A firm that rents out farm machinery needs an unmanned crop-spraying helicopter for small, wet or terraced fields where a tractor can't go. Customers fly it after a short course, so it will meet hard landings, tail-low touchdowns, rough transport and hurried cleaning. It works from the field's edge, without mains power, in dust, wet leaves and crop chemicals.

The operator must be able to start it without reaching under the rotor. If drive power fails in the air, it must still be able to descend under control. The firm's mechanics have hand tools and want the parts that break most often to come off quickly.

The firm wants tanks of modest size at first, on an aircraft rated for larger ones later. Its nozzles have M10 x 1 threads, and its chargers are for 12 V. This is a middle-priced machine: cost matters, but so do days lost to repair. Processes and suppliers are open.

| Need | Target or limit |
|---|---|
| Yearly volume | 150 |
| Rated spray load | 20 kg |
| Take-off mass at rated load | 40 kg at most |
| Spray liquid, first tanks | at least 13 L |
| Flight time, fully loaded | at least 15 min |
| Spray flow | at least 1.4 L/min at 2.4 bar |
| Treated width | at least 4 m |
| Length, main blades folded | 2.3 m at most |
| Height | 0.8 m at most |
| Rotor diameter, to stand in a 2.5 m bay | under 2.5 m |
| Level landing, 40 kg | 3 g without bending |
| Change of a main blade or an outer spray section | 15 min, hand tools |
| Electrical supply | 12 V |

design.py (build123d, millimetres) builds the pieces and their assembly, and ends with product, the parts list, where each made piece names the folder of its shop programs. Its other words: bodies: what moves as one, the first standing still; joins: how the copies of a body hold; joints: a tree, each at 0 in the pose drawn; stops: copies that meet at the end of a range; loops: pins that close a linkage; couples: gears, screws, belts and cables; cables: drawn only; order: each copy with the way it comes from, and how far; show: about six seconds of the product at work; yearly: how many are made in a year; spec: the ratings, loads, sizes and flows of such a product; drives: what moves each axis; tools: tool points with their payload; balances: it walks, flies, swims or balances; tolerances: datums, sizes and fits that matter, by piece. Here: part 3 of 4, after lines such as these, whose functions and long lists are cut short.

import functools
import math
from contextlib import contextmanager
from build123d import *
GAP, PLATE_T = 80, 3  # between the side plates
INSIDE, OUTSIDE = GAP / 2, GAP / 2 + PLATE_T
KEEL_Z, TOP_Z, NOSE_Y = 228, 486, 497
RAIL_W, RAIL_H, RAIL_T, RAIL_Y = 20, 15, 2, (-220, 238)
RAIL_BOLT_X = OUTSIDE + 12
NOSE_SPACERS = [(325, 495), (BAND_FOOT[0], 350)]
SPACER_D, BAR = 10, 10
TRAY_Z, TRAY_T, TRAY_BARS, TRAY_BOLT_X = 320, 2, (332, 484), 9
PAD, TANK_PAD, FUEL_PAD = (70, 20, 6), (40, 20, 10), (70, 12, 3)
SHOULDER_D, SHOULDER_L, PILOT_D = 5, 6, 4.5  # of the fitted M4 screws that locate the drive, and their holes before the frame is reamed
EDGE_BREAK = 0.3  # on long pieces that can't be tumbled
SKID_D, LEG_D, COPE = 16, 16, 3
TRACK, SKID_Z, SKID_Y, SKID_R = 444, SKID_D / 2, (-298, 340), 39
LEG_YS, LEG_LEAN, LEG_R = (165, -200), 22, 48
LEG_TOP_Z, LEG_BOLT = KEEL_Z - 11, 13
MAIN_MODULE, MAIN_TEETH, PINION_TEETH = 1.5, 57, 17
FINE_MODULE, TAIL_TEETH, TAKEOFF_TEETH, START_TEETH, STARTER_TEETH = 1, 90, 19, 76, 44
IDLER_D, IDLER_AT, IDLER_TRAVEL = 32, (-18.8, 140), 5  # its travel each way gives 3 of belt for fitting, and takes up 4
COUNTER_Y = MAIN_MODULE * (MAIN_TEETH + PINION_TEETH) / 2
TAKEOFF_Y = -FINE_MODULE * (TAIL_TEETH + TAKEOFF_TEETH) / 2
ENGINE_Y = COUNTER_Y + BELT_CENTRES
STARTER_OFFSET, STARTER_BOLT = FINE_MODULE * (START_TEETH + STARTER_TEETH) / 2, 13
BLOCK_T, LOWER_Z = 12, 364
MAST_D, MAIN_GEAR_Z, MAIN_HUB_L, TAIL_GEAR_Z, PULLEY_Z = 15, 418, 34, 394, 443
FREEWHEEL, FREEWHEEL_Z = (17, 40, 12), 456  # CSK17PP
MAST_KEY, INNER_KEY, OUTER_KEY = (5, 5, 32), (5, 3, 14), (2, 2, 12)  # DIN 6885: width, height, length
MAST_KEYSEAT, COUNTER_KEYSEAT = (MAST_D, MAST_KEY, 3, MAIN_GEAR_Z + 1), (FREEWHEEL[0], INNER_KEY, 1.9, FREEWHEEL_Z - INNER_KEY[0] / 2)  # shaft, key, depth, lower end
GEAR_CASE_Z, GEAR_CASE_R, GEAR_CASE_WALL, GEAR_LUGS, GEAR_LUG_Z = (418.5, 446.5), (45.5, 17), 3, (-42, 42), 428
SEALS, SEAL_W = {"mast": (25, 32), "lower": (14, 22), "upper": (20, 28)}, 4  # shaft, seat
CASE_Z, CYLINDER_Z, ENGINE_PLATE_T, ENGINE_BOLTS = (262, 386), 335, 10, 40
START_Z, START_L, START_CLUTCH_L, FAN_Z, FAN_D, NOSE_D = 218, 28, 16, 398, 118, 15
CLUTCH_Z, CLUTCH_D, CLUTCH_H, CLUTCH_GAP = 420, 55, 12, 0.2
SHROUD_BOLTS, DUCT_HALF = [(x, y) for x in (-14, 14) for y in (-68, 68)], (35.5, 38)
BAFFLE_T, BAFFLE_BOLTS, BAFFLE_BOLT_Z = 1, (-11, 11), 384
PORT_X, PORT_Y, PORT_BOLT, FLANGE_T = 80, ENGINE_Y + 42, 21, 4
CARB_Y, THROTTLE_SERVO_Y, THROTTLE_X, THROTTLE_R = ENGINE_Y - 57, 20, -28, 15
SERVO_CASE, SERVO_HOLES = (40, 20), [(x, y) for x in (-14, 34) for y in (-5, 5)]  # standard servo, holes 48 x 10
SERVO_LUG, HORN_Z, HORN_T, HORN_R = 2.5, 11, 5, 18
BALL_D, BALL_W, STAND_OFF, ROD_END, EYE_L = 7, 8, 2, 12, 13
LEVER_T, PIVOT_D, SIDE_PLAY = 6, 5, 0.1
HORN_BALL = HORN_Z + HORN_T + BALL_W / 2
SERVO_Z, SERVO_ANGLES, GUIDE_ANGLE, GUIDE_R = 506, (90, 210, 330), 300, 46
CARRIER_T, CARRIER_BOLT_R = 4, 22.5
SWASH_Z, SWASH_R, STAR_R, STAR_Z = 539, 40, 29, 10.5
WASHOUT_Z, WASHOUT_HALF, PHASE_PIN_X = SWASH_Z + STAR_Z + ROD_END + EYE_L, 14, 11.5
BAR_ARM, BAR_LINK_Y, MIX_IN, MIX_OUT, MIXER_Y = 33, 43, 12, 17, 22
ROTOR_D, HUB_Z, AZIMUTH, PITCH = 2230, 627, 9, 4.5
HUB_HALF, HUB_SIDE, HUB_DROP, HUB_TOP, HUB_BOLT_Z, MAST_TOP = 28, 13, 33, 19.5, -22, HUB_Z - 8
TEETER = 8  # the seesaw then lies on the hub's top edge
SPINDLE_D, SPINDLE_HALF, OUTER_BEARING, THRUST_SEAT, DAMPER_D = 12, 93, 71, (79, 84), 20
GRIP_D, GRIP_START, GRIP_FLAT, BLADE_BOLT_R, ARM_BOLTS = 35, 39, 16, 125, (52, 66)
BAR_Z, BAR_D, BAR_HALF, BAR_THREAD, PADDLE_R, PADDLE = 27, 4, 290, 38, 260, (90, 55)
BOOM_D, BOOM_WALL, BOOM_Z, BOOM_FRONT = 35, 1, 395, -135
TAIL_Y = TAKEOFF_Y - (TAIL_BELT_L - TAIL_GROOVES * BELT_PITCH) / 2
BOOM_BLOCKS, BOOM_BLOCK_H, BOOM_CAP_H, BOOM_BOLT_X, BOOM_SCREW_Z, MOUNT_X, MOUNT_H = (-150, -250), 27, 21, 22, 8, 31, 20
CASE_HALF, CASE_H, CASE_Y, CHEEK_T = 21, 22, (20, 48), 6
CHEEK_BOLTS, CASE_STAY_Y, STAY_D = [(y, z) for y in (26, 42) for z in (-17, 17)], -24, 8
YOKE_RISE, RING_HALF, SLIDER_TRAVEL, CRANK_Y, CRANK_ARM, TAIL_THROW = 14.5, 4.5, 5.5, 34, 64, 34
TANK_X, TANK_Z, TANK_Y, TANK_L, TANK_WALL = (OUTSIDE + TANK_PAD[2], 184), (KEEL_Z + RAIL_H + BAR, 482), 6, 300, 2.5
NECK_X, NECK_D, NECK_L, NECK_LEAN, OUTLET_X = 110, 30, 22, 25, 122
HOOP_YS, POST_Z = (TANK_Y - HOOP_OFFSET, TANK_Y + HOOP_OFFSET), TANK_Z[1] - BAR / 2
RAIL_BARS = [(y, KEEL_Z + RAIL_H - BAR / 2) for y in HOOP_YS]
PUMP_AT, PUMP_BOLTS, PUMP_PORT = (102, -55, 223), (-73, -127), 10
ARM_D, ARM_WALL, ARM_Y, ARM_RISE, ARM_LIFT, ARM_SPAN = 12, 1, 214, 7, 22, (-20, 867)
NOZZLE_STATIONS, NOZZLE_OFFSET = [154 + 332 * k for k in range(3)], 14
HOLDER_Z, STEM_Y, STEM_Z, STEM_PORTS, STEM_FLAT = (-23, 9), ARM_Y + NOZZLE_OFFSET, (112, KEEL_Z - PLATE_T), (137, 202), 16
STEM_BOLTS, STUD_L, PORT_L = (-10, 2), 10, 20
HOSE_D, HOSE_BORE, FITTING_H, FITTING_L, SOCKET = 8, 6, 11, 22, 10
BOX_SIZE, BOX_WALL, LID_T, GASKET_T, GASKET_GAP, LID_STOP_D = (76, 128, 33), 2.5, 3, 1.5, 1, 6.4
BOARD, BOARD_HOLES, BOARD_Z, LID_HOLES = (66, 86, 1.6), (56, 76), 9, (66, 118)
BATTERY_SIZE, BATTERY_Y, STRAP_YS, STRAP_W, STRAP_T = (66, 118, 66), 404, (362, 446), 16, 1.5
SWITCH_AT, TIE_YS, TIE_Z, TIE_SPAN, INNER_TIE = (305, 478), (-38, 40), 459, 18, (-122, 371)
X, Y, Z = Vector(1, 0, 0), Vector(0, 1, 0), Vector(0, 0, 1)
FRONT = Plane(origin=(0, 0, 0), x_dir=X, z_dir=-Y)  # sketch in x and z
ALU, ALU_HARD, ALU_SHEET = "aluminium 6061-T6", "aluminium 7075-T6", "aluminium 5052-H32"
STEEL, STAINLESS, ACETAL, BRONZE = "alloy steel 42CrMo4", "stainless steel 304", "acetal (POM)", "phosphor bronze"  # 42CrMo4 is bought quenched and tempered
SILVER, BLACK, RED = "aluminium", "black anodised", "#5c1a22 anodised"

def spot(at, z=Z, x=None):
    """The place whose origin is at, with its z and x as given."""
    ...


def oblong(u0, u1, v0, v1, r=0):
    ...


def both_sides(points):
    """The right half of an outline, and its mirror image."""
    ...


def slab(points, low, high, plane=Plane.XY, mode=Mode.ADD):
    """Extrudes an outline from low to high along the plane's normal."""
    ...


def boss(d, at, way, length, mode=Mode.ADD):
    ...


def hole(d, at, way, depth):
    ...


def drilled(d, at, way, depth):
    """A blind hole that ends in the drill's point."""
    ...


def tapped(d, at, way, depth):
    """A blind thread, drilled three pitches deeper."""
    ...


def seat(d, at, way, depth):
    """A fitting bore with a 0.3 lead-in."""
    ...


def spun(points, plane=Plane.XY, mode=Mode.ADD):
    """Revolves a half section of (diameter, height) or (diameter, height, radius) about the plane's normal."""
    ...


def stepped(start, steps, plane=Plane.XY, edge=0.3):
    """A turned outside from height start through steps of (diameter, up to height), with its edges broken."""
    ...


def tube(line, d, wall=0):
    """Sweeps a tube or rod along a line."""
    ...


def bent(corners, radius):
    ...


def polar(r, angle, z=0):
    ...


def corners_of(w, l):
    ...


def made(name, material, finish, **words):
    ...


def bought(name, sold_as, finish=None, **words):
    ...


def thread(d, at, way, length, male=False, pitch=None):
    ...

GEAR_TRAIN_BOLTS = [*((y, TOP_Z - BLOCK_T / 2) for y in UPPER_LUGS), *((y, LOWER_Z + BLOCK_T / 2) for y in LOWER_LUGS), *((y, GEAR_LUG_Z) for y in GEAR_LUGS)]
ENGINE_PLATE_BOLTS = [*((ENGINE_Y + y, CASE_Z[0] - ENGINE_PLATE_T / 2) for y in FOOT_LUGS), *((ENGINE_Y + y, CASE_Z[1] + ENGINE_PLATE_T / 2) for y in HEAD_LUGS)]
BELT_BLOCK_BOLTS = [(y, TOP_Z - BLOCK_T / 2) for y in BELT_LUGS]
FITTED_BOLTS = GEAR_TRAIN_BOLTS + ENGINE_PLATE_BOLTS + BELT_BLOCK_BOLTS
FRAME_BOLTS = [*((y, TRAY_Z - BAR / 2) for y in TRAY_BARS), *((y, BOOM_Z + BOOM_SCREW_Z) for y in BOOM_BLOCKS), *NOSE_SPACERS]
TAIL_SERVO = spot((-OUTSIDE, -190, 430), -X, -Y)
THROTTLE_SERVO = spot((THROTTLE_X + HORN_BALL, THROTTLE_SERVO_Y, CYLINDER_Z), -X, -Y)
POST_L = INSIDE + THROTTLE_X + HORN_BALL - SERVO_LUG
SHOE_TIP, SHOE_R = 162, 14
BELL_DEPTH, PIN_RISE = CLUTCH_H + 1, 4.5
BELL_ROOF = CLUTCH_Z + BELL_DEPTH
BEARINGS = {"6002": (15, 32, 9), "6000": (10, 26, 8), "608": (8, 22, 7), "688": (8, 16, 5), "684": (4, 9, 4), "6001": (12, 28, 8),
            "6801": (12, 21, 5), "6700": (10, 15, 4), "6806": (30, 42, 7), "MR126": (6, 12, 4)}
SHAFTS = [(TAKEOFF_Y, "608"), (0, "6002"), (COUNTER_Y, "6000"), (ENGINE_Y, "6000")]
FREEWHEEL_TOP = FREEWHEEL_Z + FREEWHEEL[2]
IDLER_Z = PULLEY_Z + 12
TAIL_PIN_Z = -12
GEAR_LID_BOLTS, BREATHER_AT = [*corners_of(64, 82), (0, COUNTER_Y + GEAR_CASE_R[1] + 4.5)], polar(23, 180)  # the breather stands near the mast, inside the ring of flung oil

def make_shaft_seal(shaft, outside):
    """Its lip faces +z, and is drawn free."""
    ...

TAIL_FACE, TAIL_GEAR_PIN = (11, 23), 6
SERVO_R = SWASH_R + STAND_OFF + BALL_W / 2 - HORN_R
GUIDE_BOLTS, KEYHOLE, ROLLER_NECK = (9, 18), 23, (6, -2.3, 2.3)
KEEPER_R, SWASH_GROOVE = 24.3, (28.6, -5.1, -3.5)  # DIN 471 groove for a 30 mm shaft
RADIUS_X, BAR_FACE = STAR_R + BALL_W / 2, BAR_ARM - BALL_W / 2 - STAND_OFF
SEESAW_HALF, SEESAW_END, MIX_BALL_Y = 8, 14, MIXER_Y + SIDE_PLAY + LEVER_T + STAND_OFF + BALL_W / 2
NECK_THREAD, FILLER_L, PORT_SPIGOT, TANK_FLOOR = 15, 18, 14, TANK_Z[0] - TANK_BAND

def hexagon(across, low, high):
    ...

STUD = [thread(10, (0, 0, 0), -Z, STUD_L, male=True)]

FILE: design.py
@bought("Nozzle", "hollow-cone nozzle M10 x 1 with FKM seal and anti-drip check valve, 0.23 L/min at 2.4 bar", "brass", material="brass CW617N", grams=20, threads=STUD)
def make_nozzle():
    with BuildPart() as nozzle:
        stepped(-STUD_L, [(10, 0), (11.5, 20), (8, 24)], edge=0.5)
        hexagon(14, 0, 5)
        hexagon(13, 13, 19)
        hole(5, Z * -STUD_L, Z, STUD_L + 21)
        hole(1, Z * 21, Z, 3)
    return nozzle.part


@made("Nozzle holder", ALU, BLACK)
def make_nozzle_holder():
    with BuildPart() as holder:
        slab([(-9, -12, 2), (9, -12, 2), (9, NOZZLE_OFFSET + 9, 9), (-9, NOZZLE_OFFSET + 9, 9)], -HOLDER_Z[1], HOLDER_Z[1])
        boss(18, (0, NOZZLE_OFFSET, HOLDER_Z[0]), Z, -HOLDER_Z[0] - HOLDER_Z[1])
        hole(ARM_D + 0.1, X * -9, X, 18)
        hole(10, (0, NOZZLE_OFFSET, HOLDER_Z[0]), Z, HOLDER_Z[1] - HOLDER_Z[0])  # M10 x 1
        hole(4, Y * -12, Y, 12)
    return holder.part


@made("Nozzle stem", ALU, BLACK)
def make_nozzle_stem():
    """Joins both pumps' flow, feeds both arms and carries the middle nozzle."""
    with BuildPart() as stem:
        low, high = STEM_PORTS[0] + 11, STEM_PORTS[1] - 11
        front = [(-STEM_FLAT, STEM_Z[1]), (-STEM_FLAT, high, 2), (-7.5, high - 6, 6), (-7.5, low + 6, 6), (-STEM_FLAT, low, 2), (-STEM_FLAT, STEM_Z[0], 2)]
        slab([(7.5, STEM_Z[0]), (7.5, STEM_Z[1]), *front], -7.5, 7.5, Plane.YZ)
        drilled(9, Z * STEM_Z[0], Z, 89.5)
        hole(10, Z * STEM_Z[0], Z, STUD_L + 2)  # M10 x 1, like both ports
        for z in STEM_PORTS:
            tapped(10, (0, -STEM_FLAT, z), Y, STUD_L + 1)
        for y in STEM_BOLTS:
            tapped(4, (0, y, STEM_Z[1]), -Z, 8.5)
    return stem.part


@made("Stem strip", ALU, SILVER)
def make_stem_strip():
    with BuildPart() as strip:
        slab(oblong(-OUTSIDE - RAIL_W, OUTSIDE + RAIL_W, -15, 10, 4), 0, PLATE_T)
        for y in STEM_BOLTS:
            hole(4.5, Y * y, Z, PLATE_T)
        for s in (-1, 1):
            hole(4.5, X * s * RAIL_BOLT_X, Z, PLATE_T)
    return strip.part


@made("Spray arm", ALU, BLACK)
def make_spray_arm():
    with BuildPart() as arm:
        stepped(ARM_SPAN[0], [(ARM_D, ARM_SPAN[1])], Plane.YZ, EDGE_BREAK)
        for x, way in zip(ARM_SPAN, (X, -X)):
            seat(ARM_D - 2 * ARM_WALL, X * x, way, ARM_SPAN[1] - ARM_SPAN[0])
    return arm.part


ARM_BOLT = 14


@made("Arm clamp", ALU, "#aebbd0 anodised")
def make_arm_clamp():
    with BuildPart() as clamp:
        slab(both_sides([(19, 0.5), (19, ARM_LIFT + 11, 4)]), -9, 9)
        hole(SKID_D, Z * -9, Z, 18)
        hole(ARM_D + 0.1, (-19, ARM_LIFT, 0), X, 38)
        for s in (-1, 1):
            tapped(4, (s * ARM_BOLT, 0.5, 0), Y, 10)
            hole(4, (s * 9, ARM_LIFT + 11, 0), -Y, 11)
    return clamp.part


@made("Arm clamp cap", ALU, "#aebbd0 anodised")
def make_arm_clamp_cap():
    with BuildPart() as cap:
        slab(both_sides([(19, -12.5, 1), (19, -0.5)]), -9, 9)
        hole(SKID_D, Z * -9, Z, 18)
        for s in (-1, 1):
            hole(4.5, X * s * ARM_BOLT, -Y, 12.5)
    return cap.part


SKID_PLACES = {s: Pos(s * TRACK / 2, 0, SKID_Z) * Rot(Y=-s * LEG_LEAN) for s in (-1, 1)}
ARM_PLACES = {s: Pos((SKID_PLACES[s] * Pos(0, ARM_Y, 2 * SKID_R)).position) * Rot(Y=-s * ARM_RISE) for s in (-1, 1)}
HOSE_END = FITTING_L - SOCKET


def on_arm(station):
    """A point on the right arm's hose line."""
    return (ARM_PLACES[1] * Pos(station, NOZZLE_OFFSET, ARM_LIFT + HOLDER_Z[1] + FITTING_H)).position


TEE_Y, PUMP_MOUTH = STEM_Y - STEM_FLAT - FITTING_H, PUMP_AT[1] + 14 - SOCKET
PUMP_IN, PUMP_OUT, OUTLET_Z = PUMP_AT[0] - PUMP_PORT, PUMP_AT[0] + PUMP_PORT, TANK_FLOOR + TANK_WALL - PORT_L - FITTING_H
HOSES = {
    "suction hose": [(OUTLET_X, TANK_Y + HOSE_END, OUTLET_Z), (OUTLET_X, 56, OUTLET_Z), (72, 56, OUTLET_Z), (72, 15, OUTLET_Z), (PUMP_IN, -25, PUMP_AT[2]), (PUMP_IN, PUMP_MOUTH, PUMP_AT[2])],  # a loop, so that either end can be pulled
    "pressure hose": [(PUMP_OUT, PUMP_MOUTH, PUMP_AT[2]), (PUMP_OUT, -27, PUMP_AT[2]), (PUMP_OUT, 9, STEM_PORTS[1]), (PUMP_IN, 125, STEM_PORTS[1]),
                      (PUMP_IN, TEE_Y, STEM_PORTS[1]), (HOSE_END, TEE_Y, STEM_PORTS[1])],
    "feed hose": [(HOSE_END, TEE_Y, STEM_PORTS[0]), (70, TEE_Y, STEM_PORTS[0]), (160, STEM_Y + 3, 106), (235, STEM_Y + 3, 94), on_arm(NOZZLE_STATIONS[0] - 42), on_arm(NOZZLE_STATIONS[0] - HOSE_END)]}
HOSE = dict(sold_as="polyurethane hose 8 x 6, 10 bar", finish="#f2f2e6 plastic", material="TPU", flexible=True)
HOT_HOSE = dict(HOSE, sold_as="PTFE hose 8 x 6, 12 bar, 260 C", material="PTFE")  # near the headers


def make_hose(corners, side, radius):
    with BuildPart() as hose:
        tube(bent([(side * x, y, z) for x, y, z in corners], radius), HOSE_D, (HOSE_D - HOSE_BORE) / 2)
    return hose.part


SIDES = {-1: "Left", 1: "Right"}
for (kind, line), bend, sort in zip(HOSES.items(), (24, 45, 55), (HOSE, HOT_HOSE, HOT_HOSE)):
    for side, word in SIDES.items():
        bought(f"{word} {kind}", **sort)(functools.partial(make_hose, line, side, bend))
bought("Arm hose", **HOSE)(functools.partial(make_hose, [X * HOSE_END, X * (NOZZLE_STATIONS[1] - NOZZLE_STATIONS[0] - HOSE_END)], 1, 0))


# ======================================================================== Electrics
BOX_PLAN = oblong(-BOX_SIZE[0] / 2, BOX_SIZE[0] / 2, -BOX_SIZE[1] / 2, BOX_SIZE[1] / 2, 5)
MOUNTS = corners_of(2 * MOUNT_X, BOOM_BLOCKS[0] - BOOM_BLOCKS[1])
GROMMET_Z, GROMMET_D, LEAD_R = 21, 13, 3.2
GROMMET_SQUEEZE = {"Grommet": 0.5, "Power grommet": 0.35, "Rear grommet": 0.5}  # a good tenth of the rubber's section
GROMMET_HOLES = {"Grommet": (3, 3, 3, 3), "Power grommet": (5, 4, 4), "Rear grommet": (3, 3)}
GROMMETS = [  # piece, x, front or rear wall, and the lead in each hole
    ("Grommet", -17, 1, ("left servo", "front servo", "throttle servo", "left pump")), ("Power grommet", 0, 1, ("servo supply", "supply", "engine")),
    ("Grommet", 17, 1, ("right servo", "relay", "right pump", "receiver")), ("Rear grommet", 0, -1, ("antenna", "tail servo"))]


@made("Controller box", "ASA", "#9aa0a6 paint")
def make_controller_box():
    w, l, h = BOX_SIZE
    with BuildPart() as box:
        slab(BOX_PLAN, 0, h - GASKET_GAP)
        slab(oblong(BOX_WALL - w / 2, w / 2 - BOX_WALL, BOX_WALL - l / 2, l / 2 - BOX_WALL, 2.5), 3, h, mode=Mode.SUBTRACT)
        for holes, top, collar in ((LID_HOLES, h, GASKET_GAP), (BOARD_HOLES, BOARD_Z, 0)):  # bosses for heat-set inserts; the lid stops on their collars
            for x, y in corners_of(*holes):
                boss(9, (x, y, 3), Z, top - collar - 3)
                boss(LID_STOP_D, (x, y, 3), Z, top - 3)
                hole(4, (x, y, top), -Z, 7)
        for x, y in MOUNTS:
            hole(4.5, (x, y, 0), Z, 3)
        for _, x, end, _ in GROMMETS:
            hole(GROMMET_D, (x, end * l / 2, GROMMET_Z), Y * -end, BOX_WALL)
    return box.part


@made("Controller lid", ALU, "#9aa0a6 anodised")
def make_controller_lid():
    with BuildPart() as lid:
        slab(BOX_PLAN, 0, LID_T)
        for x, y in corners_of(*LID_HOLES):
            hole(3.4, (x, y, 0), Z, LID_T)
    return lid.part


@made("Lid gasket", "foam", "black rubber")
def make_lid_gasket():
    """Closed-cell nitrile, squeezed by a third"""
    with BuildPart() as gasket:
        slab(BOX_PLAN, 0, GASKET_T)
        for x, y in corners_of(*LID_HOLES):
            hole(LID_STOP_D + 0.2, (x, y, 0), Z, GASKET_T)
    return gasket.part


@made("Controller board", "FR4", "green")
def make_controller_board():
    with BuildPart() as board:
        slab(oblong(-BOARD[0] / 2, BOARD[0] / 2, -BOARD[1] / 2, BOARD[1] / 2), 0, BOARD[2])
        for x, y in corners_of(*BOARD_HOLES):
            hole(3.2, (x, y, 0), Z, BOARD[2])
    return board.part


@made("Servo post", ALU, SILVER)
def make_servo_post():
    with BuildPart() as post:
        slab(oblong(-3, 3, -9, 9), 0, POST_L)
        for y in (-5, 5):
            tapped(3, Y * y, Z, 8.5)
            tapped(3, (0, y, POST_L), -Z, 8.5)
    return post.part


def make_grommet(holes, squeeze):
    with BuildPart() as grommet:
        stepped(-BOX_WALL - 1.5, [(14.6, -BOX_WALL), (GROMMET_D + 2 * squeeze, 0), (15.5, 1.5)])
        for k, d in enumerate(holes):
            hole(d, polar(LEAD_R, 360 * k / len(holes), 1.5), -Z, 6)
    return grommet.part


for grommet_name, lead_sizes in GROMMET_HOLES.items():
    bought(grommet_name, f"sealing grommet 13 mm for 2.5 mm walls, for {len(lead_sizes)} leads up to {max(lead_sizes)} mm", "black rubber", material="rubber EPDM", grams=1)(functools.partial(make_grommet, lead_sizes, GROMMET_SQUEEZE[grommet_name]))


@bought("Rubber mount", "rubber bobbin mount 10 x 20, M4 male and female", "black rubber", material="rubber NR", grams=5,
        threads=[thread(4, (0, 0, 0), -Z, 8, male=True), thread(4, Z * MOUNT_H, -Z, 6.5)])
def make_rubber_mount():
    with BuildPart() as mount:
        stepped(-8, [(4, 0), (10, MOUNT_H)])
        hole(4, Z * MOUNT_H, -Z, 6.5)
    return mount.part


def make_case(size, r):
    """A bought unit in a plain rounded case."""
    with BuildPart() as case:
        Box(*size, align=(Align.CENTER, Align.CENTER, Align.MIN))
        fillet(case.edges(), r)
    return case.part


for unit, sold_as, look, grams, size, r in [
    ("Battery", "lithium pack 12 V 10 Ah 150 A with protection board, thermistor and XT90 plug", "#1f9ad0 plastic", 950, BATTERY_SIZE, 6),
    ("Engine controller", "engine controller 12 V 12 W: twin ignition and speed governor", SILVER, 190, (80, 76, 26), 3),
    ("Regulator", "servo regulator 12 V to 7.4 V, 25 A", "black plastic", 60, (50, 30, 14), 2),
    ("Relay", "power relay 12 V 120 A", "black plastic", 45, (30, 30, 28), 2),
    ("Main relay", "latching power relay 12 V 40 A, one coil", "black plastic", 45, (30, 30, 28), 2),
    ("Fuse box", "fuse box, 80 A slow and 25 A", "black plastic", 30, (30, 30, 18), 2),
    ("Receiver", "2.4 GHz receiver and data link, 7.4 V 1 W", "black plastic", 25, (30, 24, 13), 2),
    ("Satellite antenna", "satellite receiver with compass, 3.3 V 0.2 W", "#b4b8bc plastic", 35, (44, 44, 9), 4),
]:
    bought(unit, sold_as, look, material="PC", grams=grams)(functools.partial(make_case, size, r))


@bought("Standby receiver", "2.4 GHz standby receiver 12 V 0.4 W with latching relay driver and stub aerial", "black plastic", material="PC", grams=25)
def make_standby_receiver():
    """Its aerial stands out through the right plate, in the hole that takes the kill switch on the left"""
    with BuildPart() as receiver:
        add(make_case((28, 20, 13), 2))
        boss(5, Z * 6, -Z, 24)
    return receiver.part


@bought("Battery strap", "hook-and-loop strap 16 mm", "#1a7fb0 fabric", material="fabric", grams=6)
def make_battery_strap():
    half, top = BATTERY_SIZE[0] / 2, BATTERY_SIZE[2] + PAD[2] + TRAY_T
    with BuildPart() as strap:
        for grow, mode in ((STRAP_T, Mode.ADD), (0, Mode.SUBTRACT)):
            slab(both_sides([(half + grow, -grow, 6 + grow), (half + grow, top + grow, grow)]), -STRAP_W / 2, STRAP_W / 2, FRONT, mode)
    return strap.part


@bought("Cable tie", "cable tie 2.5 x 100", "black plastic", material="PA6", grams=0.3, flexible=True)
def make_cable_tie():
    """Through a side plate and round the leads on its face z = 0"""
    with BuildPart() as tie:
        for grow, mode in ((0.8, Mode.ADD), (0, Mode.SUBTRACT)):
            half = TIE_SPAN / 2 - 1 + grow
            slab(both_sides([(half, -PLATE_T - grow, grow), (half, 5.7 + grow, 2 + grow)]), -1.25, 1.25, FRONT, mode)
    return tie.part


@bought("Switch", "sealed toggle switch 12 V 5 A, M6 x 0.75 bush", "steel", material="PA6", grams=5, threads=[thread(6, Z * -PLATE_T, Z, 8, male=True, pitch=0.75)])
def make_switch():
    with BuildPart() as switch:
        slab(oblong(-6.5, 6.5, -4, 4), -13, -PLATE_T)
        slab(oblong(-5, 5, -0.4, 0.4), -18, -13)
        stepped(-PLATE_T, [(6, 5), (3, 15)])
    return switch.part


@bought("Switch nut", "ISO4035 M6x0.75")
def make_switch_nut():
    with BuildPart() as nut:
        hexagon(10, 0, 3.2)
        hole(6, (0, 0, 0), Z, 3.2)
    return nut.part


# ======================================================================== Standard parts
CAP_HEADS = {3: (5.5, 2.5), 4: (7, 3), 5: (8.5, 4), 6: (10, 5), 8: (13, 6)}  # head, key
BUTTON_HEADS = {3: (5.7, 2), 4: (7.6, 2.5), 5: (9.5, 3)}
WASHERS = {4: (4.3, 9, 0.8), 5: (5.3, 10, 1), 8: (8.4, 16, 1.6)}  # bore, outside, thickness
LOCK_NUTS = {3: (5.5, 2.4, 4), 4: (7, 3.2, 5), 5: (8, 4.7, 6.2), 8: (13, 6.8, 9.2)}  # across flats, hexagon, height


def make_screw(d, length, head):
    """head: "Cap", "Button" or "Set"."""
    across, key = {"Cap": CAP_HEADS, "Button": BUTTON_HEADS, "Set": {d: (d, d / 2)}}[head][d]
    crown = {"Cap": [(across, 0), (across, 0.9 * d), (0.9 * across, d)], "Set": [],
             "Button": [(across, 0), (across, 0.08 * d), (0.88 * across, 0.33 * d, 0.6 * d), (0.45 * across, 0.55 * d)]}[head]
    top = crown[-1][1] if crown else 0
    with BuildPart() as screw:
        spun([(0, -length), (0.77 * d, -length), (d, 0.12 * d - length), (d, 0), *crown, (0, top)])
        with BuildSketch(Plane.XY.offset(top)):
            RegularPolygon(key / 2, 6, major_radius=False)
        extrude(amount=-(0.55 * top or 1.56), mode=Mode.SUBTRACT)
    return screw.part


def make_lock_nut(d):
    across, body, height = LOCK_NUTS[d]
    with BuildPart() as nut:
        hexagon(across, 0, body)
        spun([(0, body), (0.94 * across, body), (0.8 * across, height), (0, height)])
        hole(d, (0, 0, 0), Z, height)
    return nut.part


def make_ring(bore, outside, low, high, edge=0):
    """A washer, pin, rod, insert or bearing ring."""
    with BuildPart() as ring:
        stepped(low, [(outside, high)], edge=edge)
        if bore:
            hole(bore, Z * low, Z, high - low)
    return ring.part


def make_roll_pin(d, length):
    """Drawn as its hole squeezes it; free, it is a tenth wider."""
    with BuildPart() as pin:
        stepped(0, [(d + 0.06, length)])
        hole(0.6 * d, (0, 0, 0), Z, length)
        slab(oblong(0, d, -0.1, 0.1), 0, length, mode=Mode.SUBTRACT)
    return pin.part


def make_retaining_ring(bore, outside, thickness):
    with BuildPart() as ring:
        add(make_ring(bore, outside, 0, thickness))
        slab(oblong(0, outside, -0.75, 0.75), 0, thickness, mode=Mode.SUBTRACT)
    return ring.part


def make_key(width, height, length):
    """Round-ended, lying on x = 0."""
    with BuildPart() as key:
        slab(oblong(-width / 2, width / 2, 0, length, width / 2), 0, height, Plane.YZ)
    return key.part


@bought("Fitted screw", f"low-head shoulder screw {SHOULDER_D} x {SHOULDER_L}, M4 x 8", "stainless steel", material=STAINLESS, threads=[thread(4, Z * -SHOULDER_L, -Z, 8, male=True)])
def make_fitted_screw():
    with BuildPart() as screw:
        stepped(-SHOULDER_L - 8, [(4, -SHOULDER_L), (SHOULDER_D, 0), (9, 2.5)])
        with BuildSketch(Plane.XY.offset(2.5)):
            RegularPolygon(2.5 / 2, 6, major_radius=False)
        extrude(amount=-2, mode=Mode.SUBTRACT)
    return screw.part


def standard(name, sold_as, function, *sizes, **words):
    bought(name, sold_as, **words)(functools.partial(function, *sizes))
    return name


# ======================================================================== Assembly: each copy's place, body, joins and step
COPIES, BODY, JOINS, JOINTS, LOOPS, DRIVES, STEPS = {}, {}, [], [], [], [], [[]]


def along(place, way=Z):
    """One of a place's own directions, in the aircraft's frame."""
    return (place * Pos(way)).position - place.position


def copy_of(piece, place, body="frame"):
    COPIES.setdefault(piece, []).append(place)
    BODY[name := f"{piece}-{len(COPIES[piece])}"] = body
    return name


def step(names, way, travel):
    """way: where they come from, a list of moves, or a word for what is laid in place."""
    how = {"in_place": way} if isinstance(way, str) else {"path": way} if isinstance(way, list) else {"from": list(way.normalized()), "travel": travel} if STEPS[-1] else {}
    STEPS[-1].append({"put": names, **how})


def put(piece, place, body="frame", way=None, travel=40, to=(), by="press"):
    name = copy_of(piece, place, body)
    step([name], along(place) if way is None else way, travel)
    JOINS.extend([name, other, by] for other in ([to] if isinstance(to, str) else to))
    return name


@contextmanager
def group(name, way, travel):
    """Built aside, then put in as one."""
    STEPS.append([])
    yield
    steps = STEPS.pop()
    STEPS[-1].append({"group": name, "steps": steps})
    step([f"@{name}"], way, travel)


def screws(head, d, length, places, body="frame", depth=2):
    """Cap screws are class 12.9 with zinc flake, the others A2; all take thread lock where they have no lock nut."""
    norm = {"Cap": "ISO4762", "Button": "ISO7380", "Set": "ISO4026"}[head]
    piece = standard(f"{head} screw M{d}x{length}", f"{norm} M{d}x{length}", make_screw, d, length, head, finish="zinc steel" if head == "Cap" else "stainless steel")
    step([copy_of(piece, p, body) for p in places], along(places[0]), length + depth)


def nuts(d, places, body="frame"):
    piece = standard(f"Lock nut M{d}", f"ISO10511 M{d}", make_lock_nut, d, finish="stainless steel")
    step([copy_of(piece, p, body) for p in places], along(places[0]), max(9.5, 2 * d))


def bolts(d, length, grip, places, body="frame", head="Cap"):
    screws(head, d, length, places, body)
    nuts(d, [p * Pos(Z=-grip) * Rot(X=180) for p in places], body)


def washer(d, place, body):
    """Gives its top face."""
    bore, outside, thickness = WASHERS[d]
    put(standard(f"Washer M{d}", f"ISO7089 M{d}", make_ring, bore, outside, 0, thickness), place, body)
    return place * Pos(Z=thickness)


def shank_bolt(d, length, grip, place, body):
    """Plain through the whole grip; its thread begins in the washer."""
    piece = standard(f"Shank bolt M{d}x{length}", f"socket head rotor bolt M{d} x {length}, class 12.9, plain shank {grip:g}", make_screw, d, length, "Cap",
                     finish="zinc steel", material=STEEL, threads=[thread(d, Z * -grip, -Z, length - grip, male=True)])
    put(piece, place, body, travel=length + 2)
    nuts(d, [washer(d, place * Pos(Z=-grip) * Rot(X=180), body)], body)


def key(size, place, body, **join):
    name = "x".join(map(str, size))
    return put(standard(f"Key {name}", f"parallel key DIN 6885 A {name}", make_key, *size, finish="steel", material="steel C45"), place, body, along(place, X), 6, **join)


def shaft_key(shaft, body, d, size, depth, low):
    key(size, shaft * Pos(d / 2 - depth, 0, low), body)


def retaining_ring(d, groove, outside, place, body):
    """groove: its diameter, and its walls' heights."""
    bore, low, high = groove
    piece = standard(f"Retaining ring {d}", f"earless retaining ring for a DIN 471 groove, shaft {d}", make_retaining_ring, bore, outside, high - low - 0.1, finish="blackened steel", material="spring steel", flexible=True)
    put(piece, place, body, travel=15)


def shaft_seal(kind, place, housing):
    shaft, outside = SEALS[kind]
    put(standard(f"Shaft seal {shaft}x{outside}", f"FKM radial shaft seal {shaft} x {outside} x {SEAL_W}", make_shaft_seal, shaft, outside, finish="black rubber", material="rubber FKM", grams=2), place, to=housing)


def dowel(d, length, place, to):
    return put(standard(f"Pin {d}x{length}", f"ISO2338 {d}x{length}", make_ring, 0, d, 0, length, 0.3), place, BODY[to[0]], travel=length + 2, to=to)


def cross_pin(d, length, place, *to):
    piece = standard(f"Roll pin {d}x{length}", f"slotted pin ISO 8752 {d} x {length}", make_roll_pin, d, length, finish="blackened steel", material="spring steel")
    put(piece, place * spot(X * -length / 2, X), BODY[to[0]], travel=length + 2, to=to)


def bearing(size, place, inner, outer, way=None, travel=60):
    """inner, outer: the copies that its rings sit on and in."""
    bore, outside, width = BEARINGS[size]
    split, listed = bore + 0.32 * (outside - bore), size not in ("6700", "6806", "MR126")
    sold_as = f"BEARING {size}" if listed else f"sealed ball bearing {size}, {bore} x {outside} x {width}"
    words = {} if listed else {"finish": "steel", "material": "bearing steel 100Cr6"}
    rings = []
    for word, sizes, (mate, body) in (("inner", (bore, split, 0, width), inner), ("outer", (split + 0.5, outside, 0, width, 0.3), outer)):
        rings.append(copy_of(standard(f"Bearing {size} {word} ring", sold_as, make_ring, *sizes, **words), place, body))
        JOINS.append([rings[-1], mate, "press"])
    step(rings, along(place) if way is None else way, travel)


def thrust_bearing(size, bore, outside, width, place, grip, hub_body):
    sold_as, words = f"thrust ball bearing {size}, {bore} x {outside} x {width}", {"finish": "steel", "material": "bearing steel 100Cr6"}
    inboard = copy_of(standard(f"Thrust bearing {size} housing race", sold_as, make_ring, 1.4 * bore, outside, 0, 0.7 * width, **words), place, BODY[grip])
    outboard = copy_of(standard(f"Thrust bearing {size} shaft race", sold_as, make_ring, bore, outside - 0.3, 0.7 * width, width, **words), place, hub_body)
    step([inboard, outboard], along(place), 80)


def joint(name, kind, on, place, reach=None, **words):
    """Moves the body of its name, about or along the place's z, by reach each way or over a range."""
    JOINTS.append({"name": name, "type": kind, "on": on, "moves": name, "at": list(place.position), "axis": list(along(place)),
                   **({"range": reach if isinstance(reach, list) else [-reach, reach]} if reach else {}), **words})


def pivot(name, on, face, reach):
    """A lever's bush and screw on a face."""
    put("Pivot bush", face, on, travel=9)
    screws("Button", 3, 12, [face * Pos(Z=LEVER_T + 1.5)], on)
    if name:
        joint(name, "hinge", on, face * Pos(Z=LEVER_T / 2), reach)


def ball_centre(face):
    return (face * Pos(Z=BALL_W / 2)).position


def eye_place(face, toward):
    """A rod end whose ball sits on a face and whose shank points to toward."""
    way = (toward - ball_centre(face)).normalized()
    return spot(ball_centre(face), along(face) - way * along(face).dot(way), way)


def rod_end(name, body, face, toward):
    place = eye_place(face, toward)
    step([copy_of("Link socket", place, name), copy_of("Link ball", face * Pos(Z=BALL_W / 2), body)], along(place, -X), 10)
    return place


def raised(body, face):
    """A link's end on a spacer, which lets it lean 22 degrees."""
    put("Ball spacer", face, body, travel=5)
    return body, face * Pos(Z=STAND_OFF), 16


def threaded_rod(length, place, body):
    return put(standard(f"Threaded rod M3x{length}", f"ROD M3x{length}", make_ring, 0, 3, -length, 0, 0.2, finish="stainless steel"), place, body, travel=10)


def link(name, first, second, side=None):
    """A rod with two ball links; first and second are (body, face that the ball sits on, screw length)."""
    a, b = ball_centre(first[1]), ball_centre(second[1])
    way, length = (b - a).normalized(), round((b - a).length) - ROD_END
    with group(name, along(first[1]) + along(second[1]) if side is None else side, 14):
        threaded_rod(length, spot((a + b + way * length) / 2, way), name)
        rod_end(name, *first[:2], b), rod_end(name, *second[:2], a)
    fasten_link(name, first, second)


def fasten_link(name, first, second):
    a, b = ball_centre(first[1]), ball_centre(second[1])
    for body, face, length in (first, second):
        screws("Button", 3, length, [face * Pos(Z=BALL_W)], body)
    joint(name, "ball", first[0], spot(a, b - a), 45)
    LOOPS.append({"between": [name, second[0]], "type": "ball", "at": list(b), "axis": list(along(second[1]))})


def radius_link(name, on, face, ball):
    """Hinged on a face of one body, with a ball link on another."""
    hinge, centre = (face * Pos(Z=SIDE_PLAY + LEVER_T / 2)).position, ball_centre(ball[1])
    place = spot(hinge, along(face), centre - hinge)
    with group(name, along(face) + along(ball[1]), 10):
        put("Link eye", place, name)
        threaded_rod(12, place * spot(X * (EYE_L + 6), X), name)
        rod_end(name, *ball[:2], hinge)
    pivot(name, on, face, 25)
    screws("Button", 3, ball[2], [ball[1] * Pos(Z=BALL_W)], ball[0])
    LOOPS.append({"between": [name, ball[0]], "type": "ball", "at": list(centre), "axis": list(along(ball[1]))})

def servo(name, place, horn_angle, reach, way):
    """Fits a servo with its horn; gives the horn's end for a link."""
    horn = place * Pos(Z=HORN_Z) * Rot(Z=horn_angle)
    with group(name, way, 60):
        parts = [copy_of("Servo", place), copy_of("Servo spline", place, name)]
        step(parts, Z, 0)
        put("Servo horn", horn, name, travel=6, to=parts[1])
        screws("Button", 3, 6, [horn * Pos(Z=HORN_T)], name)
    joint(name, "hinge", "frame", place * Pos(Z=6), reach)
    DRIVES.append({"joint": name, "by": parts, "rated": 2, "peak": 4, "speed": 600})
    return name, horn * Pos(HORN_R, 0, HORN_T), 12


def end_screw(d, place, body):
    """A wide washer and a screw with thread lock hold a bearing's ring against its shoulder."""
    sizes = {3: (3.2, 9, 0, 0.8), 4: (4.3, 12, 0, 1), 5: (5.3, 15, 0, 1.2)}[d]
    put(standard(f"Wide washer M{d}", f"wide washer ISO 7093 M{d}", make_ring, *sizes, finish="stainless steel", material=STAINLESS), place, body, travel=5)
    screws("Button", d, 10 if d > 3 else 8, [place * Pos(Z=sizes[3])], body)


def on_plate(side, y, z, out=0):
    return spot((side * (OUTSIDE + out), y, z), X * side, Y)


def fitted_screws(side, holes):
    step([copy_of("Fitted screw", on_plate(side, y, z)) for y, z in holes], X * side, 16)


def down(x, y, z):
    return Pos(x, y, z) * Rot(X=180)


def mesh_turn(teeth, toward, gap):
    """Turns a gear so that a gap, or a tooth, faces its mate."""
    return Rot(Z=toward + (180 / teeth if gap else 0))


def build_landing_gear():
    with group("landing gear", Z, 0):
        front = put("Leg frame", Pos(Y=LEG_YS[0]))
        skids = [put("Skid", place, way=along(place, -Z), to=front, by="weld") for place in SKID_PLACES.values()]  # TIG, in a jig
        put("Leg frame", Pos(Y=LEG_YS[1]), way=-Y, travel=120, to=skids, by="weld")
    for (s, rail), skid in zip({-1: "Left rail", 1: "Rail"}.items(), skids):
        put("Skid plug", spot((s * TRACK / 2, SKID_Y[0], SKID_Z), -Y), to=skid)
        for k, y in enumerate(LEG_YS):
            for piece, way in (("Leg saddle", Z), ("Leg clamp", -Z)):
                put(piece, spot((s * RAIL_BOLT_X, y, LEG_TOP_Z), X, Y), way=way, to=f"Leg frame-{k + 1}", by="clamp")
        studs = [(s * RAIL_BOLT_X, y + k * LEG_BOLT) for y in LEG_YS for k in (-1, 1)]
        screws("Cap", 4, 30, [down(x, y, LEG_TOP_Z - 11.5) for x, y in studs])
        put(rail, Pos(s * OUTSIDE, 0, KEEL_Z))
        nuts(4, [Pos(x, y, KEEL_Z + RAIL_T) for x, y in studs])
        put("Pump", Pos(s * PUMP_AT[0], *PUMP_AT[1:]) * Rot(Y=90 - 90 * s), way=X * s)
        bolts(4, 20, RAIL_T + 10, [Pos(s * RAIL_BOLT_X, y, KEEL_Z + RAIL_T) for y in PUMP_BOLTS])
    put("Stem strip", Pos(0, STEM_Y, STEM_Z[1]), way=-Z)
    bolts(4, 12, RAIL_T + PLATE_T, [Pos(s * RAIL_BOLT_X, STEM_Y, KEEL_Z + RAIL_T) for s in (-1, 1)])
    put("Nozzle stem", Pos(Y=STEM_Y), way=-Z)
    screws("Button", 4, 10, [Pos(0, STEM_Y + y, KEEL_Z) for y in STEM_BOLTS])
    put("Nozzle", down(0, STEM_Y, STEM_Z[0]))
    for z in STEM_PORTS:
        put("Hose tee", spot((0, STEM_Y - STEM_FLAT, z), -Y, X), travel=10)


TAKEOFF, MAST, COUNTER, BELL = [(*shaft, *turning) for shaft, turning in zip(SHAFTS, [
    ("Takeoff shaft-1", "takeoff"), ("Mast-1", "main rotor"), ("Countershaft-1", "countershaft"), ("Clutch bell-1", "clutch bell")])]


def block_with_bearings(piece, back_z, way, shafts, travel, path=None):
    """Its seats open toward way, and it comes from there."""
    place = spot(Z * back_z, way, X * way.Z)
    with group(piece, path or way, travel):
        block = put(piece, place)
        for y, size, *turning in shafts:
            bearing(size, place * Pos(0, y, BLOCK_T - BEARINGS[size][2]), turning, (block, "frame"))


PINION = Pos(Y=COUNTER_Y) * mesh_turn(PINION_TEETH, 270 + (90 - AZIMUTH) * MAIN_TEETH / PINION_TEETH, gap=True)


def mast_collar(z):
    collar = Pos(Z=z) * Rot(Z=180)
    put("Mast collar", collar, "main rotor", travel=MAST_TOP - z + 5)
    screws("Set", 4, 5, [collar * spot((MAST_D / 2 + 5, 0, 8), X)], "main rotor")


def build_gearbox():
    low, rim = GEAR_CASE_Z
    half = (SEAL_W + 1) / 2
    case = put("Gear case", Pos())
    shaft_seal("mast", Pos(Z=low + 1), case), shaft_seal("lower", Pos(0, COUNTER_Y, low + 1), case)
    put("Main gear", ROTOR * Pos(Z=MAIN_GEAR_Z), "main rotor")
    put("Countershaft", PINION, "countershaft", travel=90)
    with group("gear case lid", Z, 50):
        lid = put("Gear case lid", Pos(Z=rim))
        shaft_seal("mast", down(0, 0, rim + half - 1), lid), shaft_seal("upper", down(0, COUNTER_Y, rim + half - 1), lid)
    screws("Button", 3, 10, [Pos(x, y, rim + half) for x, y in GEAR_LID_BOLTS])
    put("Breather plug", Pos(BREATHER_AT + Z * (rim + half)), travel=8)
    with group("mast", Z, 130):
        mast = put("Mast", ROTOR, "main rotor")
        shaft_key(ROTOR, "main rotor", *MAST_KEYSEAT)
    gear = put("Tail gear", ROTOR * Pos(Z=TAIL_GEAR_Z), "main rotor", -Z, 60)
    cross_pin(4, 32, ROTOR * Pos(Z=TAIL_GEAR_Z + TAIL_GEAR_PIN), gear, mast)
    mast_collar(MAIN_GEAR_Z + MAIN_HUB_L)
    shaft_key(PINION, "countershaft", *COUNTER_KEYSEAT)
    with group("freewheel", Z, 40):
        place = PINION * Pos(Z=FREEWHEEL_Z)
        freewheel = put("Freewheel", place, "countershaft")
        key(OUTER_KEY, place * Pos(X=FREEWHEEL[1] / 2 - 1), "countershaft", to=freewheel, by="glue")
        put("Counter pulley", PINION * Pos(Z=PULLEY_Z), "countershaft", to=freewheel)
    put("Freewheel spacer", PINION * Pos(Z=FREEWHEEL_TOP), "countershaft")


def build_idler():
    at, width = Pos(*IDLER_AT), BEARINGS["608"][2]
    with group("idler", -Z, 15):
        roller = put("Idler roller", at * Pos(Z=IDLER_Z), "idler")
        for z in (IDLER_Z + width, IDLER_Z):
            bearing("608", at * Pos(Z=z), ("Idler stud-1", "frame"), (roller, "idler"), -Z)
        put("Idler stud", at)
        end_screw(4, at * down(0, 0, IDLER_Z), "frame")
    put("End washer", at * Pos(Z=TOP_Z))
    screws("Cap", 6, 12, [at * Pos(Z=TOP_Z + 3)])
    joint("idler", "hinge", "frame", at * down(0, 0, IDLER_Z + width))


def build_gear_train():
    block_with_bearings("Lower bearing block", LOWER_Z + BLOCK_T, -Z, (MAST, COUNTER), 0)
    with group("gearbox", Z, 20):
        build_gearbox()
    block_with_bearings("Upper bearing block", TOP_Z - BLOCK_T, Z, (TAKEOFF, MAST), 150)
    with group("takeoff", -Z, 130):
        place = Pos(Y=TAKEOFF_Y) * mesh_turn(TAKEOFF_TEETH, 90 - AZIMUTH * TAIL_TEETH / TAKEOFF_TEETH, gap=False)
        tail_pulley(place * Pos(Z=BOOM_Z), put("Takeoff shaft", place, "takeoff"))
    end_screw(4, Pos(0, TAKEOFF_Y, TOP_Z), "takeoff"), end_screw(5, down(0, COUNTER_Y, LOWER_Z), "countershaft")
    put("End washer", down(0, 0, LOWER_Z), "main rotor")
    screws("Cap", 6, 16, [down(0, 0, LOWER_Z - 3)], "main rotor")
    for y, _, _, body in (TAKEOFF, MAST, COUNTER, BELL):
        joint(body, "hinge", "frame", down(0, y, TOP_Z - 4))


def tail_pulley(place, shaft):
    with group(f"{BODY[shaft]} pulley", along(place, -Z), 50):
        pulley = put("Tail pulley", place, BODY[shaft])
        put("Pulley flange", place * Pos(Z=5.5), BODY[shaft], to=pulley)
    cross_pin(3, 16, place * Pos(Z=TAIL_PIN_Z), pulley, shaft)


CARB_LEVER = spot((THROTTLE_X + BALL_W / 2, CARB_Y, CYLINDER_Z), -X, -Z)


def build_engine():
    at, starter = Pos(Y=ENGINE_Y), Pos(0, ENGINE_Y + STARTER_OFFSET, CASE_Z[0])
    step([copy_of("Engine", at), copy_of("Crankshaft", at, "crank"), copy_of("Throttle spindle", CARB_LEVER, "throttle")], Z, 0)
    put("Engine foot plate", at * Pos(Z=CASE_Z[0] - ENGINE_PLATE_T), way=-Z)
    screws("Button", 5, 20, [at * down(x, y, CASE_Z[0] - ENGINE_PLATE_T) for x, y in corners_of(ENGINE_BOLTS, ENGINE_BOLTS)])
    put("Engine head plate", at * Pos(Z=CASE_Z[1]), travel=60)
    screws("Button", 5, 16, [at * Pos(x, y, CASE_Z[1] + ENGINE_PLATE_T - 4) for x, y in corners_of(ENGINE_BOLTS, ENGINE_BOLTS)])
    pinion = starter * mesh_turn(STARTER_TEETH, 90, gap=True)
    step([copy_of("Starter", starter), copy_of("Starter shaft", pinion, "starter")], Z, 32)
    screws("Button", 3, 16, [starter * down(s * STARTER_BOLT, 0, -ENGINE_PLATE_T) for s in (-1, 1)])
    put("Starter pinion", pinion * Pos(Z=-31), "starter", -Z)
    screws("Set", 4, 5, [pinion * spot((0, 9, -27), Y)], "starter")
    with group("starter gear", -Z, 30):
        gear, width = put("Starter gear", at * Pos(Z=START_Z), "starter gear"), BEARINGS["6801"][2]
        put("Starter freewheel", at * Pos(Z=START_Z + (START_L - START_CLUTCH_L) / 2), "starter gear", to=gear)  # pressed to depth, 1 mm clear of each bearing
        for z, way in ((START_Z, -Z), (START_Z + START_L - width, Z)):
            bearing("6801", at * Pos(Z=z), ("Crankshaft-1", "crank"), (gear, "starter gear"), way)
    end_screw(5, at * down(0, 0, START_Z), "crank")
    put("Fan", at * Pos(Z=FAN_Z), "crank", travel=45)
    put("Clutch", at * Pos(Z=CLUTCH_Z), "crank")
    screws("Set", 3, 4, [at * spot(polar(NOSE_D / 2 + 4, SHOE_TIP, CLUTCH_Z + CLUTCH_H / 2), polar(1, SHOE_TIP))], "crank", depth=18)
    with group("clutch bell", Z, 30):
        bell = put("Clutch bell", at, "clutch bell")
        put("Clutch liner", at * Pos(Z=CLUTCH_Z), "clutch bell", -Z, to=bell, by="glue")
        bearing("688", at * Pos(Z=BELL_ROOF), ("Crankshaft-1", "crank"), (bell, "clutch bell"), -Z)
        cross_pin(4, 24, at * Pos(Z=PULLEY_Z + PIN_RISE), put("Engine pulley", at * Pos(Z=PULLEY_Z), "clutch bell", travel=50), bell)
    with group("fan shroud", Z, 180):
        put("Fan shroud", at * Pos(Z=CASE_Z[1] + ENGINE_PLATE_T))
        for x, end in corners_of(2 * PORT_X, 2):
            place = at * spot((x, end * (DUCT_HALF[0] - BAFFLE_T / 2), CYLINDER_Z), Y * -x, X * x) * Pos(Z=-BAFFLE_T / 2)
            put("Front baffle" if end > 0 else "Rear baffle", place, way=-Z)
            bolts(3, 8, DUCT_HALF[1] - DUCT_HALF[0] + BAFFLE_T, [at * spot((x + u, end * DUCT_HALF[1], BAFFLE_BOLT_Z), Y * end) for u in BAFFLE_BOLTS], head="Button")
    screws("Cap", 3, 35, [at * Pos(x, y, CASE_Z[1] + ENGINE_PLATE_T + 27) for x, y in SHROUD_BOLTS])
    joint("crank", "hinge", "frame", at * down(0, 0, CYLINDER_Z))
    joint("starter", "hinge", "frame", starter)
    joint("starter gear", "hinge", "frame", at * down(0, 0, START_Z + START_L / 2))
    joint("throttle", "hinge", "frame", CARB_LEVER * Pos(Z=-20), 37)


def side_plate(s):
    plate = put("Side plate", spot(X * (INSIDE if s > 0 else -OUTSIDE), X, Y))
    for y in HOOP_YS:
        put("Hoop post", Pos(0, y, POST_Z) * Rot(Z=90 - 90 * s), way=X * s)
        screws("Button", 4, 12, [spot((s * INSIDE, y, POST_Z), X * -s)])
    return plate


def build_chassis():
    """Each thing is screwed to the left plate as it goes in."""
    side_plate(-1)
    with group("gear train", X, 30):
        build_gear_train()
    fitted_screws(-1, GEAR_TRAIN_BOLTS)
    with group("engine", X, 110):
        build_engine()
    fitted_screws(-1, ENGINE_PLATE_BOLTS)
    put("Main belt", Pos(Z=PULLEY_Z + 11.5), way="threaded")  # endless, slipped over the free shaft ends
    with group("belt block", Z, 40):
        block_with_bearings("Belt bearing block", TOP_Z - BLOCK_T, Z, (COUNTER, BELL), 0)
        build_idler()
    fitted_screws(-1, BELT_BLOCK_BOLTS)
    for y, _, _, body in (COUNTER, BELL):
        end_screw(5, Pos(0, y, TOP_Z), body)
    members = [*(("Cross bar", Pos(0, y, TRAY_Z - BAR / 2), ()) for y in TRAY_BARS), *(("Boom block", spot((0, y, BOOM_Z), -Y, X), "Tail boom-1") for y in BOOM_BLOCKS),
               *(("Frame spacer", spot((0, y, z), X), ()) for y, z in NOSE_SPACERS)]
    for (piece, place, clamps), at in zip(members, FRAME_BOLTS):
        put(piece, place, way=X, to=clamps, by="clamp")
        screws("Button", 4, 12, [on_plate(-1, *at)])
    for k, (y, z) in enumerate(RAIL_BARS, 1):
        with group(f"bearer {k}", X, 100):
            put("Cross bar", Pos(0, y, z))
            put("Tank bearer", Pos(0, y, z + BAR))
            screws("Button", 4, 20, [Pos(s * TRAY_BOLT_X, y, TANK_Z[0]) for s in (-1, 1)])
    for u in (SERVO_HOLES[0][0], SERVO_HOLES[-1][0]):
        put("Servo post", THROTTLE_SERVO * Pos(u, 0, SERVO_LUG), way=X)
    screws("Button", 3, 10, [THROTTLE_SERVO * Pos(u, v, SERVO_LUG + POST_L + PLATE_T) for u, v in SERVO_HOLES])
    horn = servo("throttle servo", THROTTLE_SERVO, -90, 30, X)
    screws("Cap", 3, 10, [THROTTLE_SERVO * down(u, v, 0) for u, v in SERVO_HOLES])
    link("throttle link", horn, ("throttle", CARB_LEVER * Pos(X=THROTTLE_R), 12), side=-Z)
    servo("tail servo", TAIL_SERVO, -90, TAIL_THROW, -X)
    for u, v in SERVO_HOLES[::2]:
        put("Servo nut plate", TAIL_SERVO * down(u, 0, -PLATE_T))
        screws("Cap", 3, 10, [TAIL_SERVO * Pos(u, s * v, SERVO_LUG) for s in (-1, 1)])
    put("Engine controller", spot((-INSIDE, 322, 412), X, Y), to="Side plate-1", by="glue")  # foam tape, as under the units below
    with group("right plate", X, 110):
        plate = side_plate(1)
        for unit, y, z in (("Regulator", 305, 440), ("Relay", 300, 390), ("Main relay", 352, 438), ("Fuse box", 345, 390), ("Standby receiver", *SWITCH_AT)):
            put(unit, spot((INSIDE, y, z), -X, Y), to=plate, by="glue")
    fitted_screws(1, FITTED_BOLTS)
    screws("Button", 4, 12, [on_plate(1, y, z) for y, z in FRAME_BOLTS])
    put("Switch", on_plate(-1, *SWITCH_AT), way=X, travel=20)
    put("Switch nut", on_plate(-1, *SWITCH_AT))
    for s in (-1, 1):
        put("Plug cap", spot((s * 124, ENGINE_Y, CYLINDER_Z), X * s), to="Engine-1")  # its boot grips the plug and a clip the terminal


ROTOR = Rot(Z=AZIMUTH)
HALVES = {"A": ROTOR, "B": ROTOR * Rot(Z=180)}


def build_controls():
    put("Servo carrier", Pos(Z=TOP_Z), travel=140)
    screws("Button", 4, 12, [Pos(polar(CARRIER_BOLT_R, a, TOP_Z + CARRIER_T)) for a in SERVO_ANGLES])
    mast_collar(TOP_Z)
    horns = {}
    for word, angle in zip(("front", "left", "right"), SERVO_ANGLES):
        place = Rot(Z=angle) * spot((SERVO_R, HORN_BALL, SERVO_Z), -Y, X)
        horns[word] = servo(f"{word} servo", place, 0, [-50, 60], Z)  # full collective with full cyclic
        screws("Cap", 3, 8, [place * down(u, v, 0) for u, v in SERVO_HOLES])
    centre, fulcrum = Pos(Z=SWASH_Z), Pos(Z=SWASH_Z + STAR_Z)
    with group("swashplate", Z, 100):
        lower = put("Lower swash ring", centre, "swashplate")
        dowel(4, 32, centre * spot(polar(23, GUIDE_ANGLE), polar(1, GUIDE_ANGLE)), [lower])
        bearing("6806", centre * Pos(Z=-3.5), ("Upper swash ring-1", "swash star"), (lower, "swashplate"))
        for angle in SERVO_ANGLES:
            end_screw(3, centre * Pos(polar(KEEPER_R, angle, 3.5)), "swashplate")
        with group("swash star", Z, 20):
            upper = put("Upper swash ring", centre * ROTOR, "swash star")
            step([socket := copy_of("Swash socket", fulcrum, "swash star"), copy_of("Swash ball", fulcrum, "collective")], Z, 20)
            JOINS.append([socket, upper, "press"])
        retaining_ring(30, SWASH_GROOVE, 34, centre * down(0, 0, SWASH_GROOVE[2]), "swash star")
    joint("collective", "slide", "main rotor", fulcrum, 7.7)  # -3 to +12 degrees of blade pitch
    joint("swash star", "ball", "collective", fulcrum, 12)  # the controller keeps to 8
    joint("swashplate", "hinge", "swash star", centre)
    roller = spot(polar(GUIDE_R + 1.5, GUIDE_ANGLE, SWASH_Z), polar(1, GUIDE_ANGLE))
    put("Guide roller", roller, "guide roller", travel=12)
    joint("guide roller", "slide", "swashplate", roller, 2.2)
    LOOPS.append({"between": ["frame", "guide roller"], "type": "slot", "at": list(roller.position), "axis": list(along(roller)), "along": list(Z)})
    for (word, horn), angle in zip(horns.items(), SERVO_ANGLES):
        link(f"{word} servo link", horn, raised("swashplate", spot(polar(SWASH_R, angle, SWASH_Z), polar(1, angle))))
    put("Washout base", ROTOR * Pos(Z=WASHOUT_Z), "washout", travel=60)
    joint("washout", "slide", "main rotor", Pos(Z=WASHOUT_Z), 4)
    for half, turn in HALVES.items():
        arm, place = f"washout arm {half}", turn * Pos(Z=WASHOUT_Z)
        put("Washout arm", place, arm, along(turn, -Y))
        pivot(arm, "washout", place * spot(Y * -WASHOUT_HALF, -Y), 18)
        radius_link(f"radius link {half}", arm, place * spot((RADIUS_X, -LEVER_T / 2 - SIDE_PLAY, 0), Y), ("swash star", turn * spot((STAR_R, 0, SWASH_Z + STAR_Z), X), 14))
    guide = spot(polar(GUIDE_R, GUIDE_ANGLE, TOP_Z), polar(1, GUIDE_ANGLE), polar(1, GUIDE_ANGLE + 90))
    put("Swash guide", guide, way=[list(Z * KEYHOLE), list(along(guide) * 12)])
    screws("Button", 3, 10, [guide * Pos(0, z, 3) for z in GUIDE_BOLTS])


GRIPS = {half: turn * Pos(Z=HUB_Z) * Rot(X=-PITCH) for half, turn in HALVES.items()}


def build_head():
    centre, bar_place = ROTOR * Pos(Z=HUB_Z), ROTOR * Pos(Z=HUB_Z + BAR_Z)
    with group("head", Z, 60):
        hub = put("Rotor hub", centre, "main rotor")
        for turn in HALVES.values():
            dowel(3, 36, turn * down(PHASE_PIN_X, 0, HUB_Z - HUB_DROP + 9), [hub])
            put("Damper", turn * spot((HUB_HALF - 10, 0, HUB_Z), X), "main rotor", to=[hub, "Spindle-1"])  # the spindle teeters 2 degrees in them
        spindle = put("Spindle", centre * spot((0, 0, 0), X), "main rotor", travel=130)
        for half, place in GRIPS.items():
            body, station = f"grip {half}", lambda x: place * spot(X * x, X)
            put("Spindle shim", station(HUB_HALF), "main rotor", travel=70)
            with group(body, along(place, X), 60):
                grip = put("Blade grip", place, body)
                bearing("6001", station(GRIP_START), (spindle, "main rotor"), (grip, body), along(place, -X))
                bearing("6001", station(OUTER_BEARING), (spindle, "main rotor"), (grip, body))
            put("Thrust seat", station(THRUST_SEAT[0]), body, travel=80)
            thrust_bearing("51101", SPINDLE_D, 26, 9, station(THRUST_SEAT[1]), grip, "main rotor")
            put("End washer", station(SPINDLE_HALF), "main rotor", travel=70)
            screws("Cap", 6, 16, [station(SPINDLE_HALF + 3)], "main rotor")
            joint(body, "hinge", "main rotor", station((GRIP_START + THRUST_SEAT[0]) / 2), 16)
            put("Pitch arm", place, body, along(place, -Y))
            screws("Cap", 3, 12, [place * spot((x, -GRIP_FLAT - LEVER_T, 0), -Y) for x in ARM_BOLTS], body)
            put("Mixing lever", place * spot(Y * -(MIXER_Y + SIDE_PLAY + LEVER_T / 2), -Y, X), f"mixer {half}")
            pivot(f"mixer {half}", body, place * spot(Y * -MIXER_Y, -Y), 37)
        with group("seesaw", Z, 30):  # the bar goes in while a sleeve can still back the first bearing's inner ring
            seesaw = put("Seesaw", bar_place, "seesaw")
            for s in (-1, 1):
                bearing("684", bar_place * spot(Y * s * (SEESAW_END - 4), Y * s), ("Stabiliser bar-1", "stabiliser"), (seesaw, "seesaw"), travel=BAR_HALF)
                if s < 0:
                    put("Stabiliser bar", bar_place, "stabiliser", along(bar_place, Y), 320)
        for s in (-1, 1):
            pivot(None, "seesaw", bar_place * spot(X * s * SEESAW_HALF, X * s), 0)
        joint("seesaw", "hinge", "main rotor", bar_place * spot((0, 0, 0), X), TEETER, holds_by="load")
        joint("stabiliser", "hinge", "seesaw", bar_place * spot((0, 0, 0), Y), 12)
        for half, turn in HALVES.items():
            place = turn * spot((0, -SEESAW_END, HUB_Z + BAR_Z), -Y, -X)
            put("Bar arm", place, "stabiliser", travel=290)
            screws("Set", 3, 3, [place * spot((0, -BAR_D / 2 - 3, 1.5 + LEVER_T / 2), -Y)], "stabiliser")
            root = turn * spot((0, -PADDLE_R, HUB_Z + BAR_Z), Z, -Y)
            nuts(BAR_D, [root * spot(X * -LOCK_NUTS[BAR_D][2], X)], "stabiliser")
            with group(f"paddle {half}", along(root, X), 40):
                put(standard("Insert M4", "INSERT M4x8", make_ring, 4, 5, -8, 0), root * spot((0, 0, 0), -X), "stabiliser", to=put("Paddle", root, "stabiliser"))
    shank_bolt(5, 35, 2 * HUB_SIDE, centre * spot((0, -HUB_SIDE, HUB_BOLT_Z), -Y), "main rotor")
    for half, turn in HALVES.items():
        mixer = lambda x: raised(f"mixer {half}", GRIPS[half] * spot((x, -MIXER_Y - SIDE_PLAY - LEVER_T, 0), -Y))
        link(f"bar link {half}", raised(f"washout arm {half}", turn * spot((-BAR_FACE, -BAR_LINK_Y, WASHOUT_Z), -X)),
             raised("stabiliser", turn * spot((-BAR_FACE, 0, HUB_Z + BAR_Z), -X)), side=along(turn, -Y))  # it slants past the spindle, between hub and grip
        link(f"pitch link {half}", ("swash star", turn * spot((0, -STAR_R, SWASH_Z + STAR_Z), -Y), 14), mixer(-MIX_IN))
        link(f"seesaw link {half}", ("seesaw", turn * spot((MIX_OUT - BALL_W / 2, -MIX_BALL_Y, HUB_Z + BAR_Z), X), 14), mixer(MIX_OUT))


TAIL = Pos(0, TAIL_Y, BOOM_Z)
TAIL_SHAFT = TAIL * spot((0, 0, 0), X, Y)


def tail_cheek(s):
    place = TAIL * spot(X * s * CASE_HALF, X * s, Y)
    with group(f"{SIDES[s]} cheek", X * s, 20):
        bearing("688", place, ("Tail shaft-1", "tail rotor"), (put("Tail cheek", place), "frame"), X * -s)
        if s > 0:
            put("Tail stay", TAIL * spot(Y * CASE_STAY_Y, -X))
    screws("Cap", 3, 12, [TAIL * spot((s * (CASE_HALF + CHEEK_T), y, z), X * s) for y, z in [*CHEEK_BOLTS, (CASE_STAY_Y, 0)] if s < 0 or z >= 0])
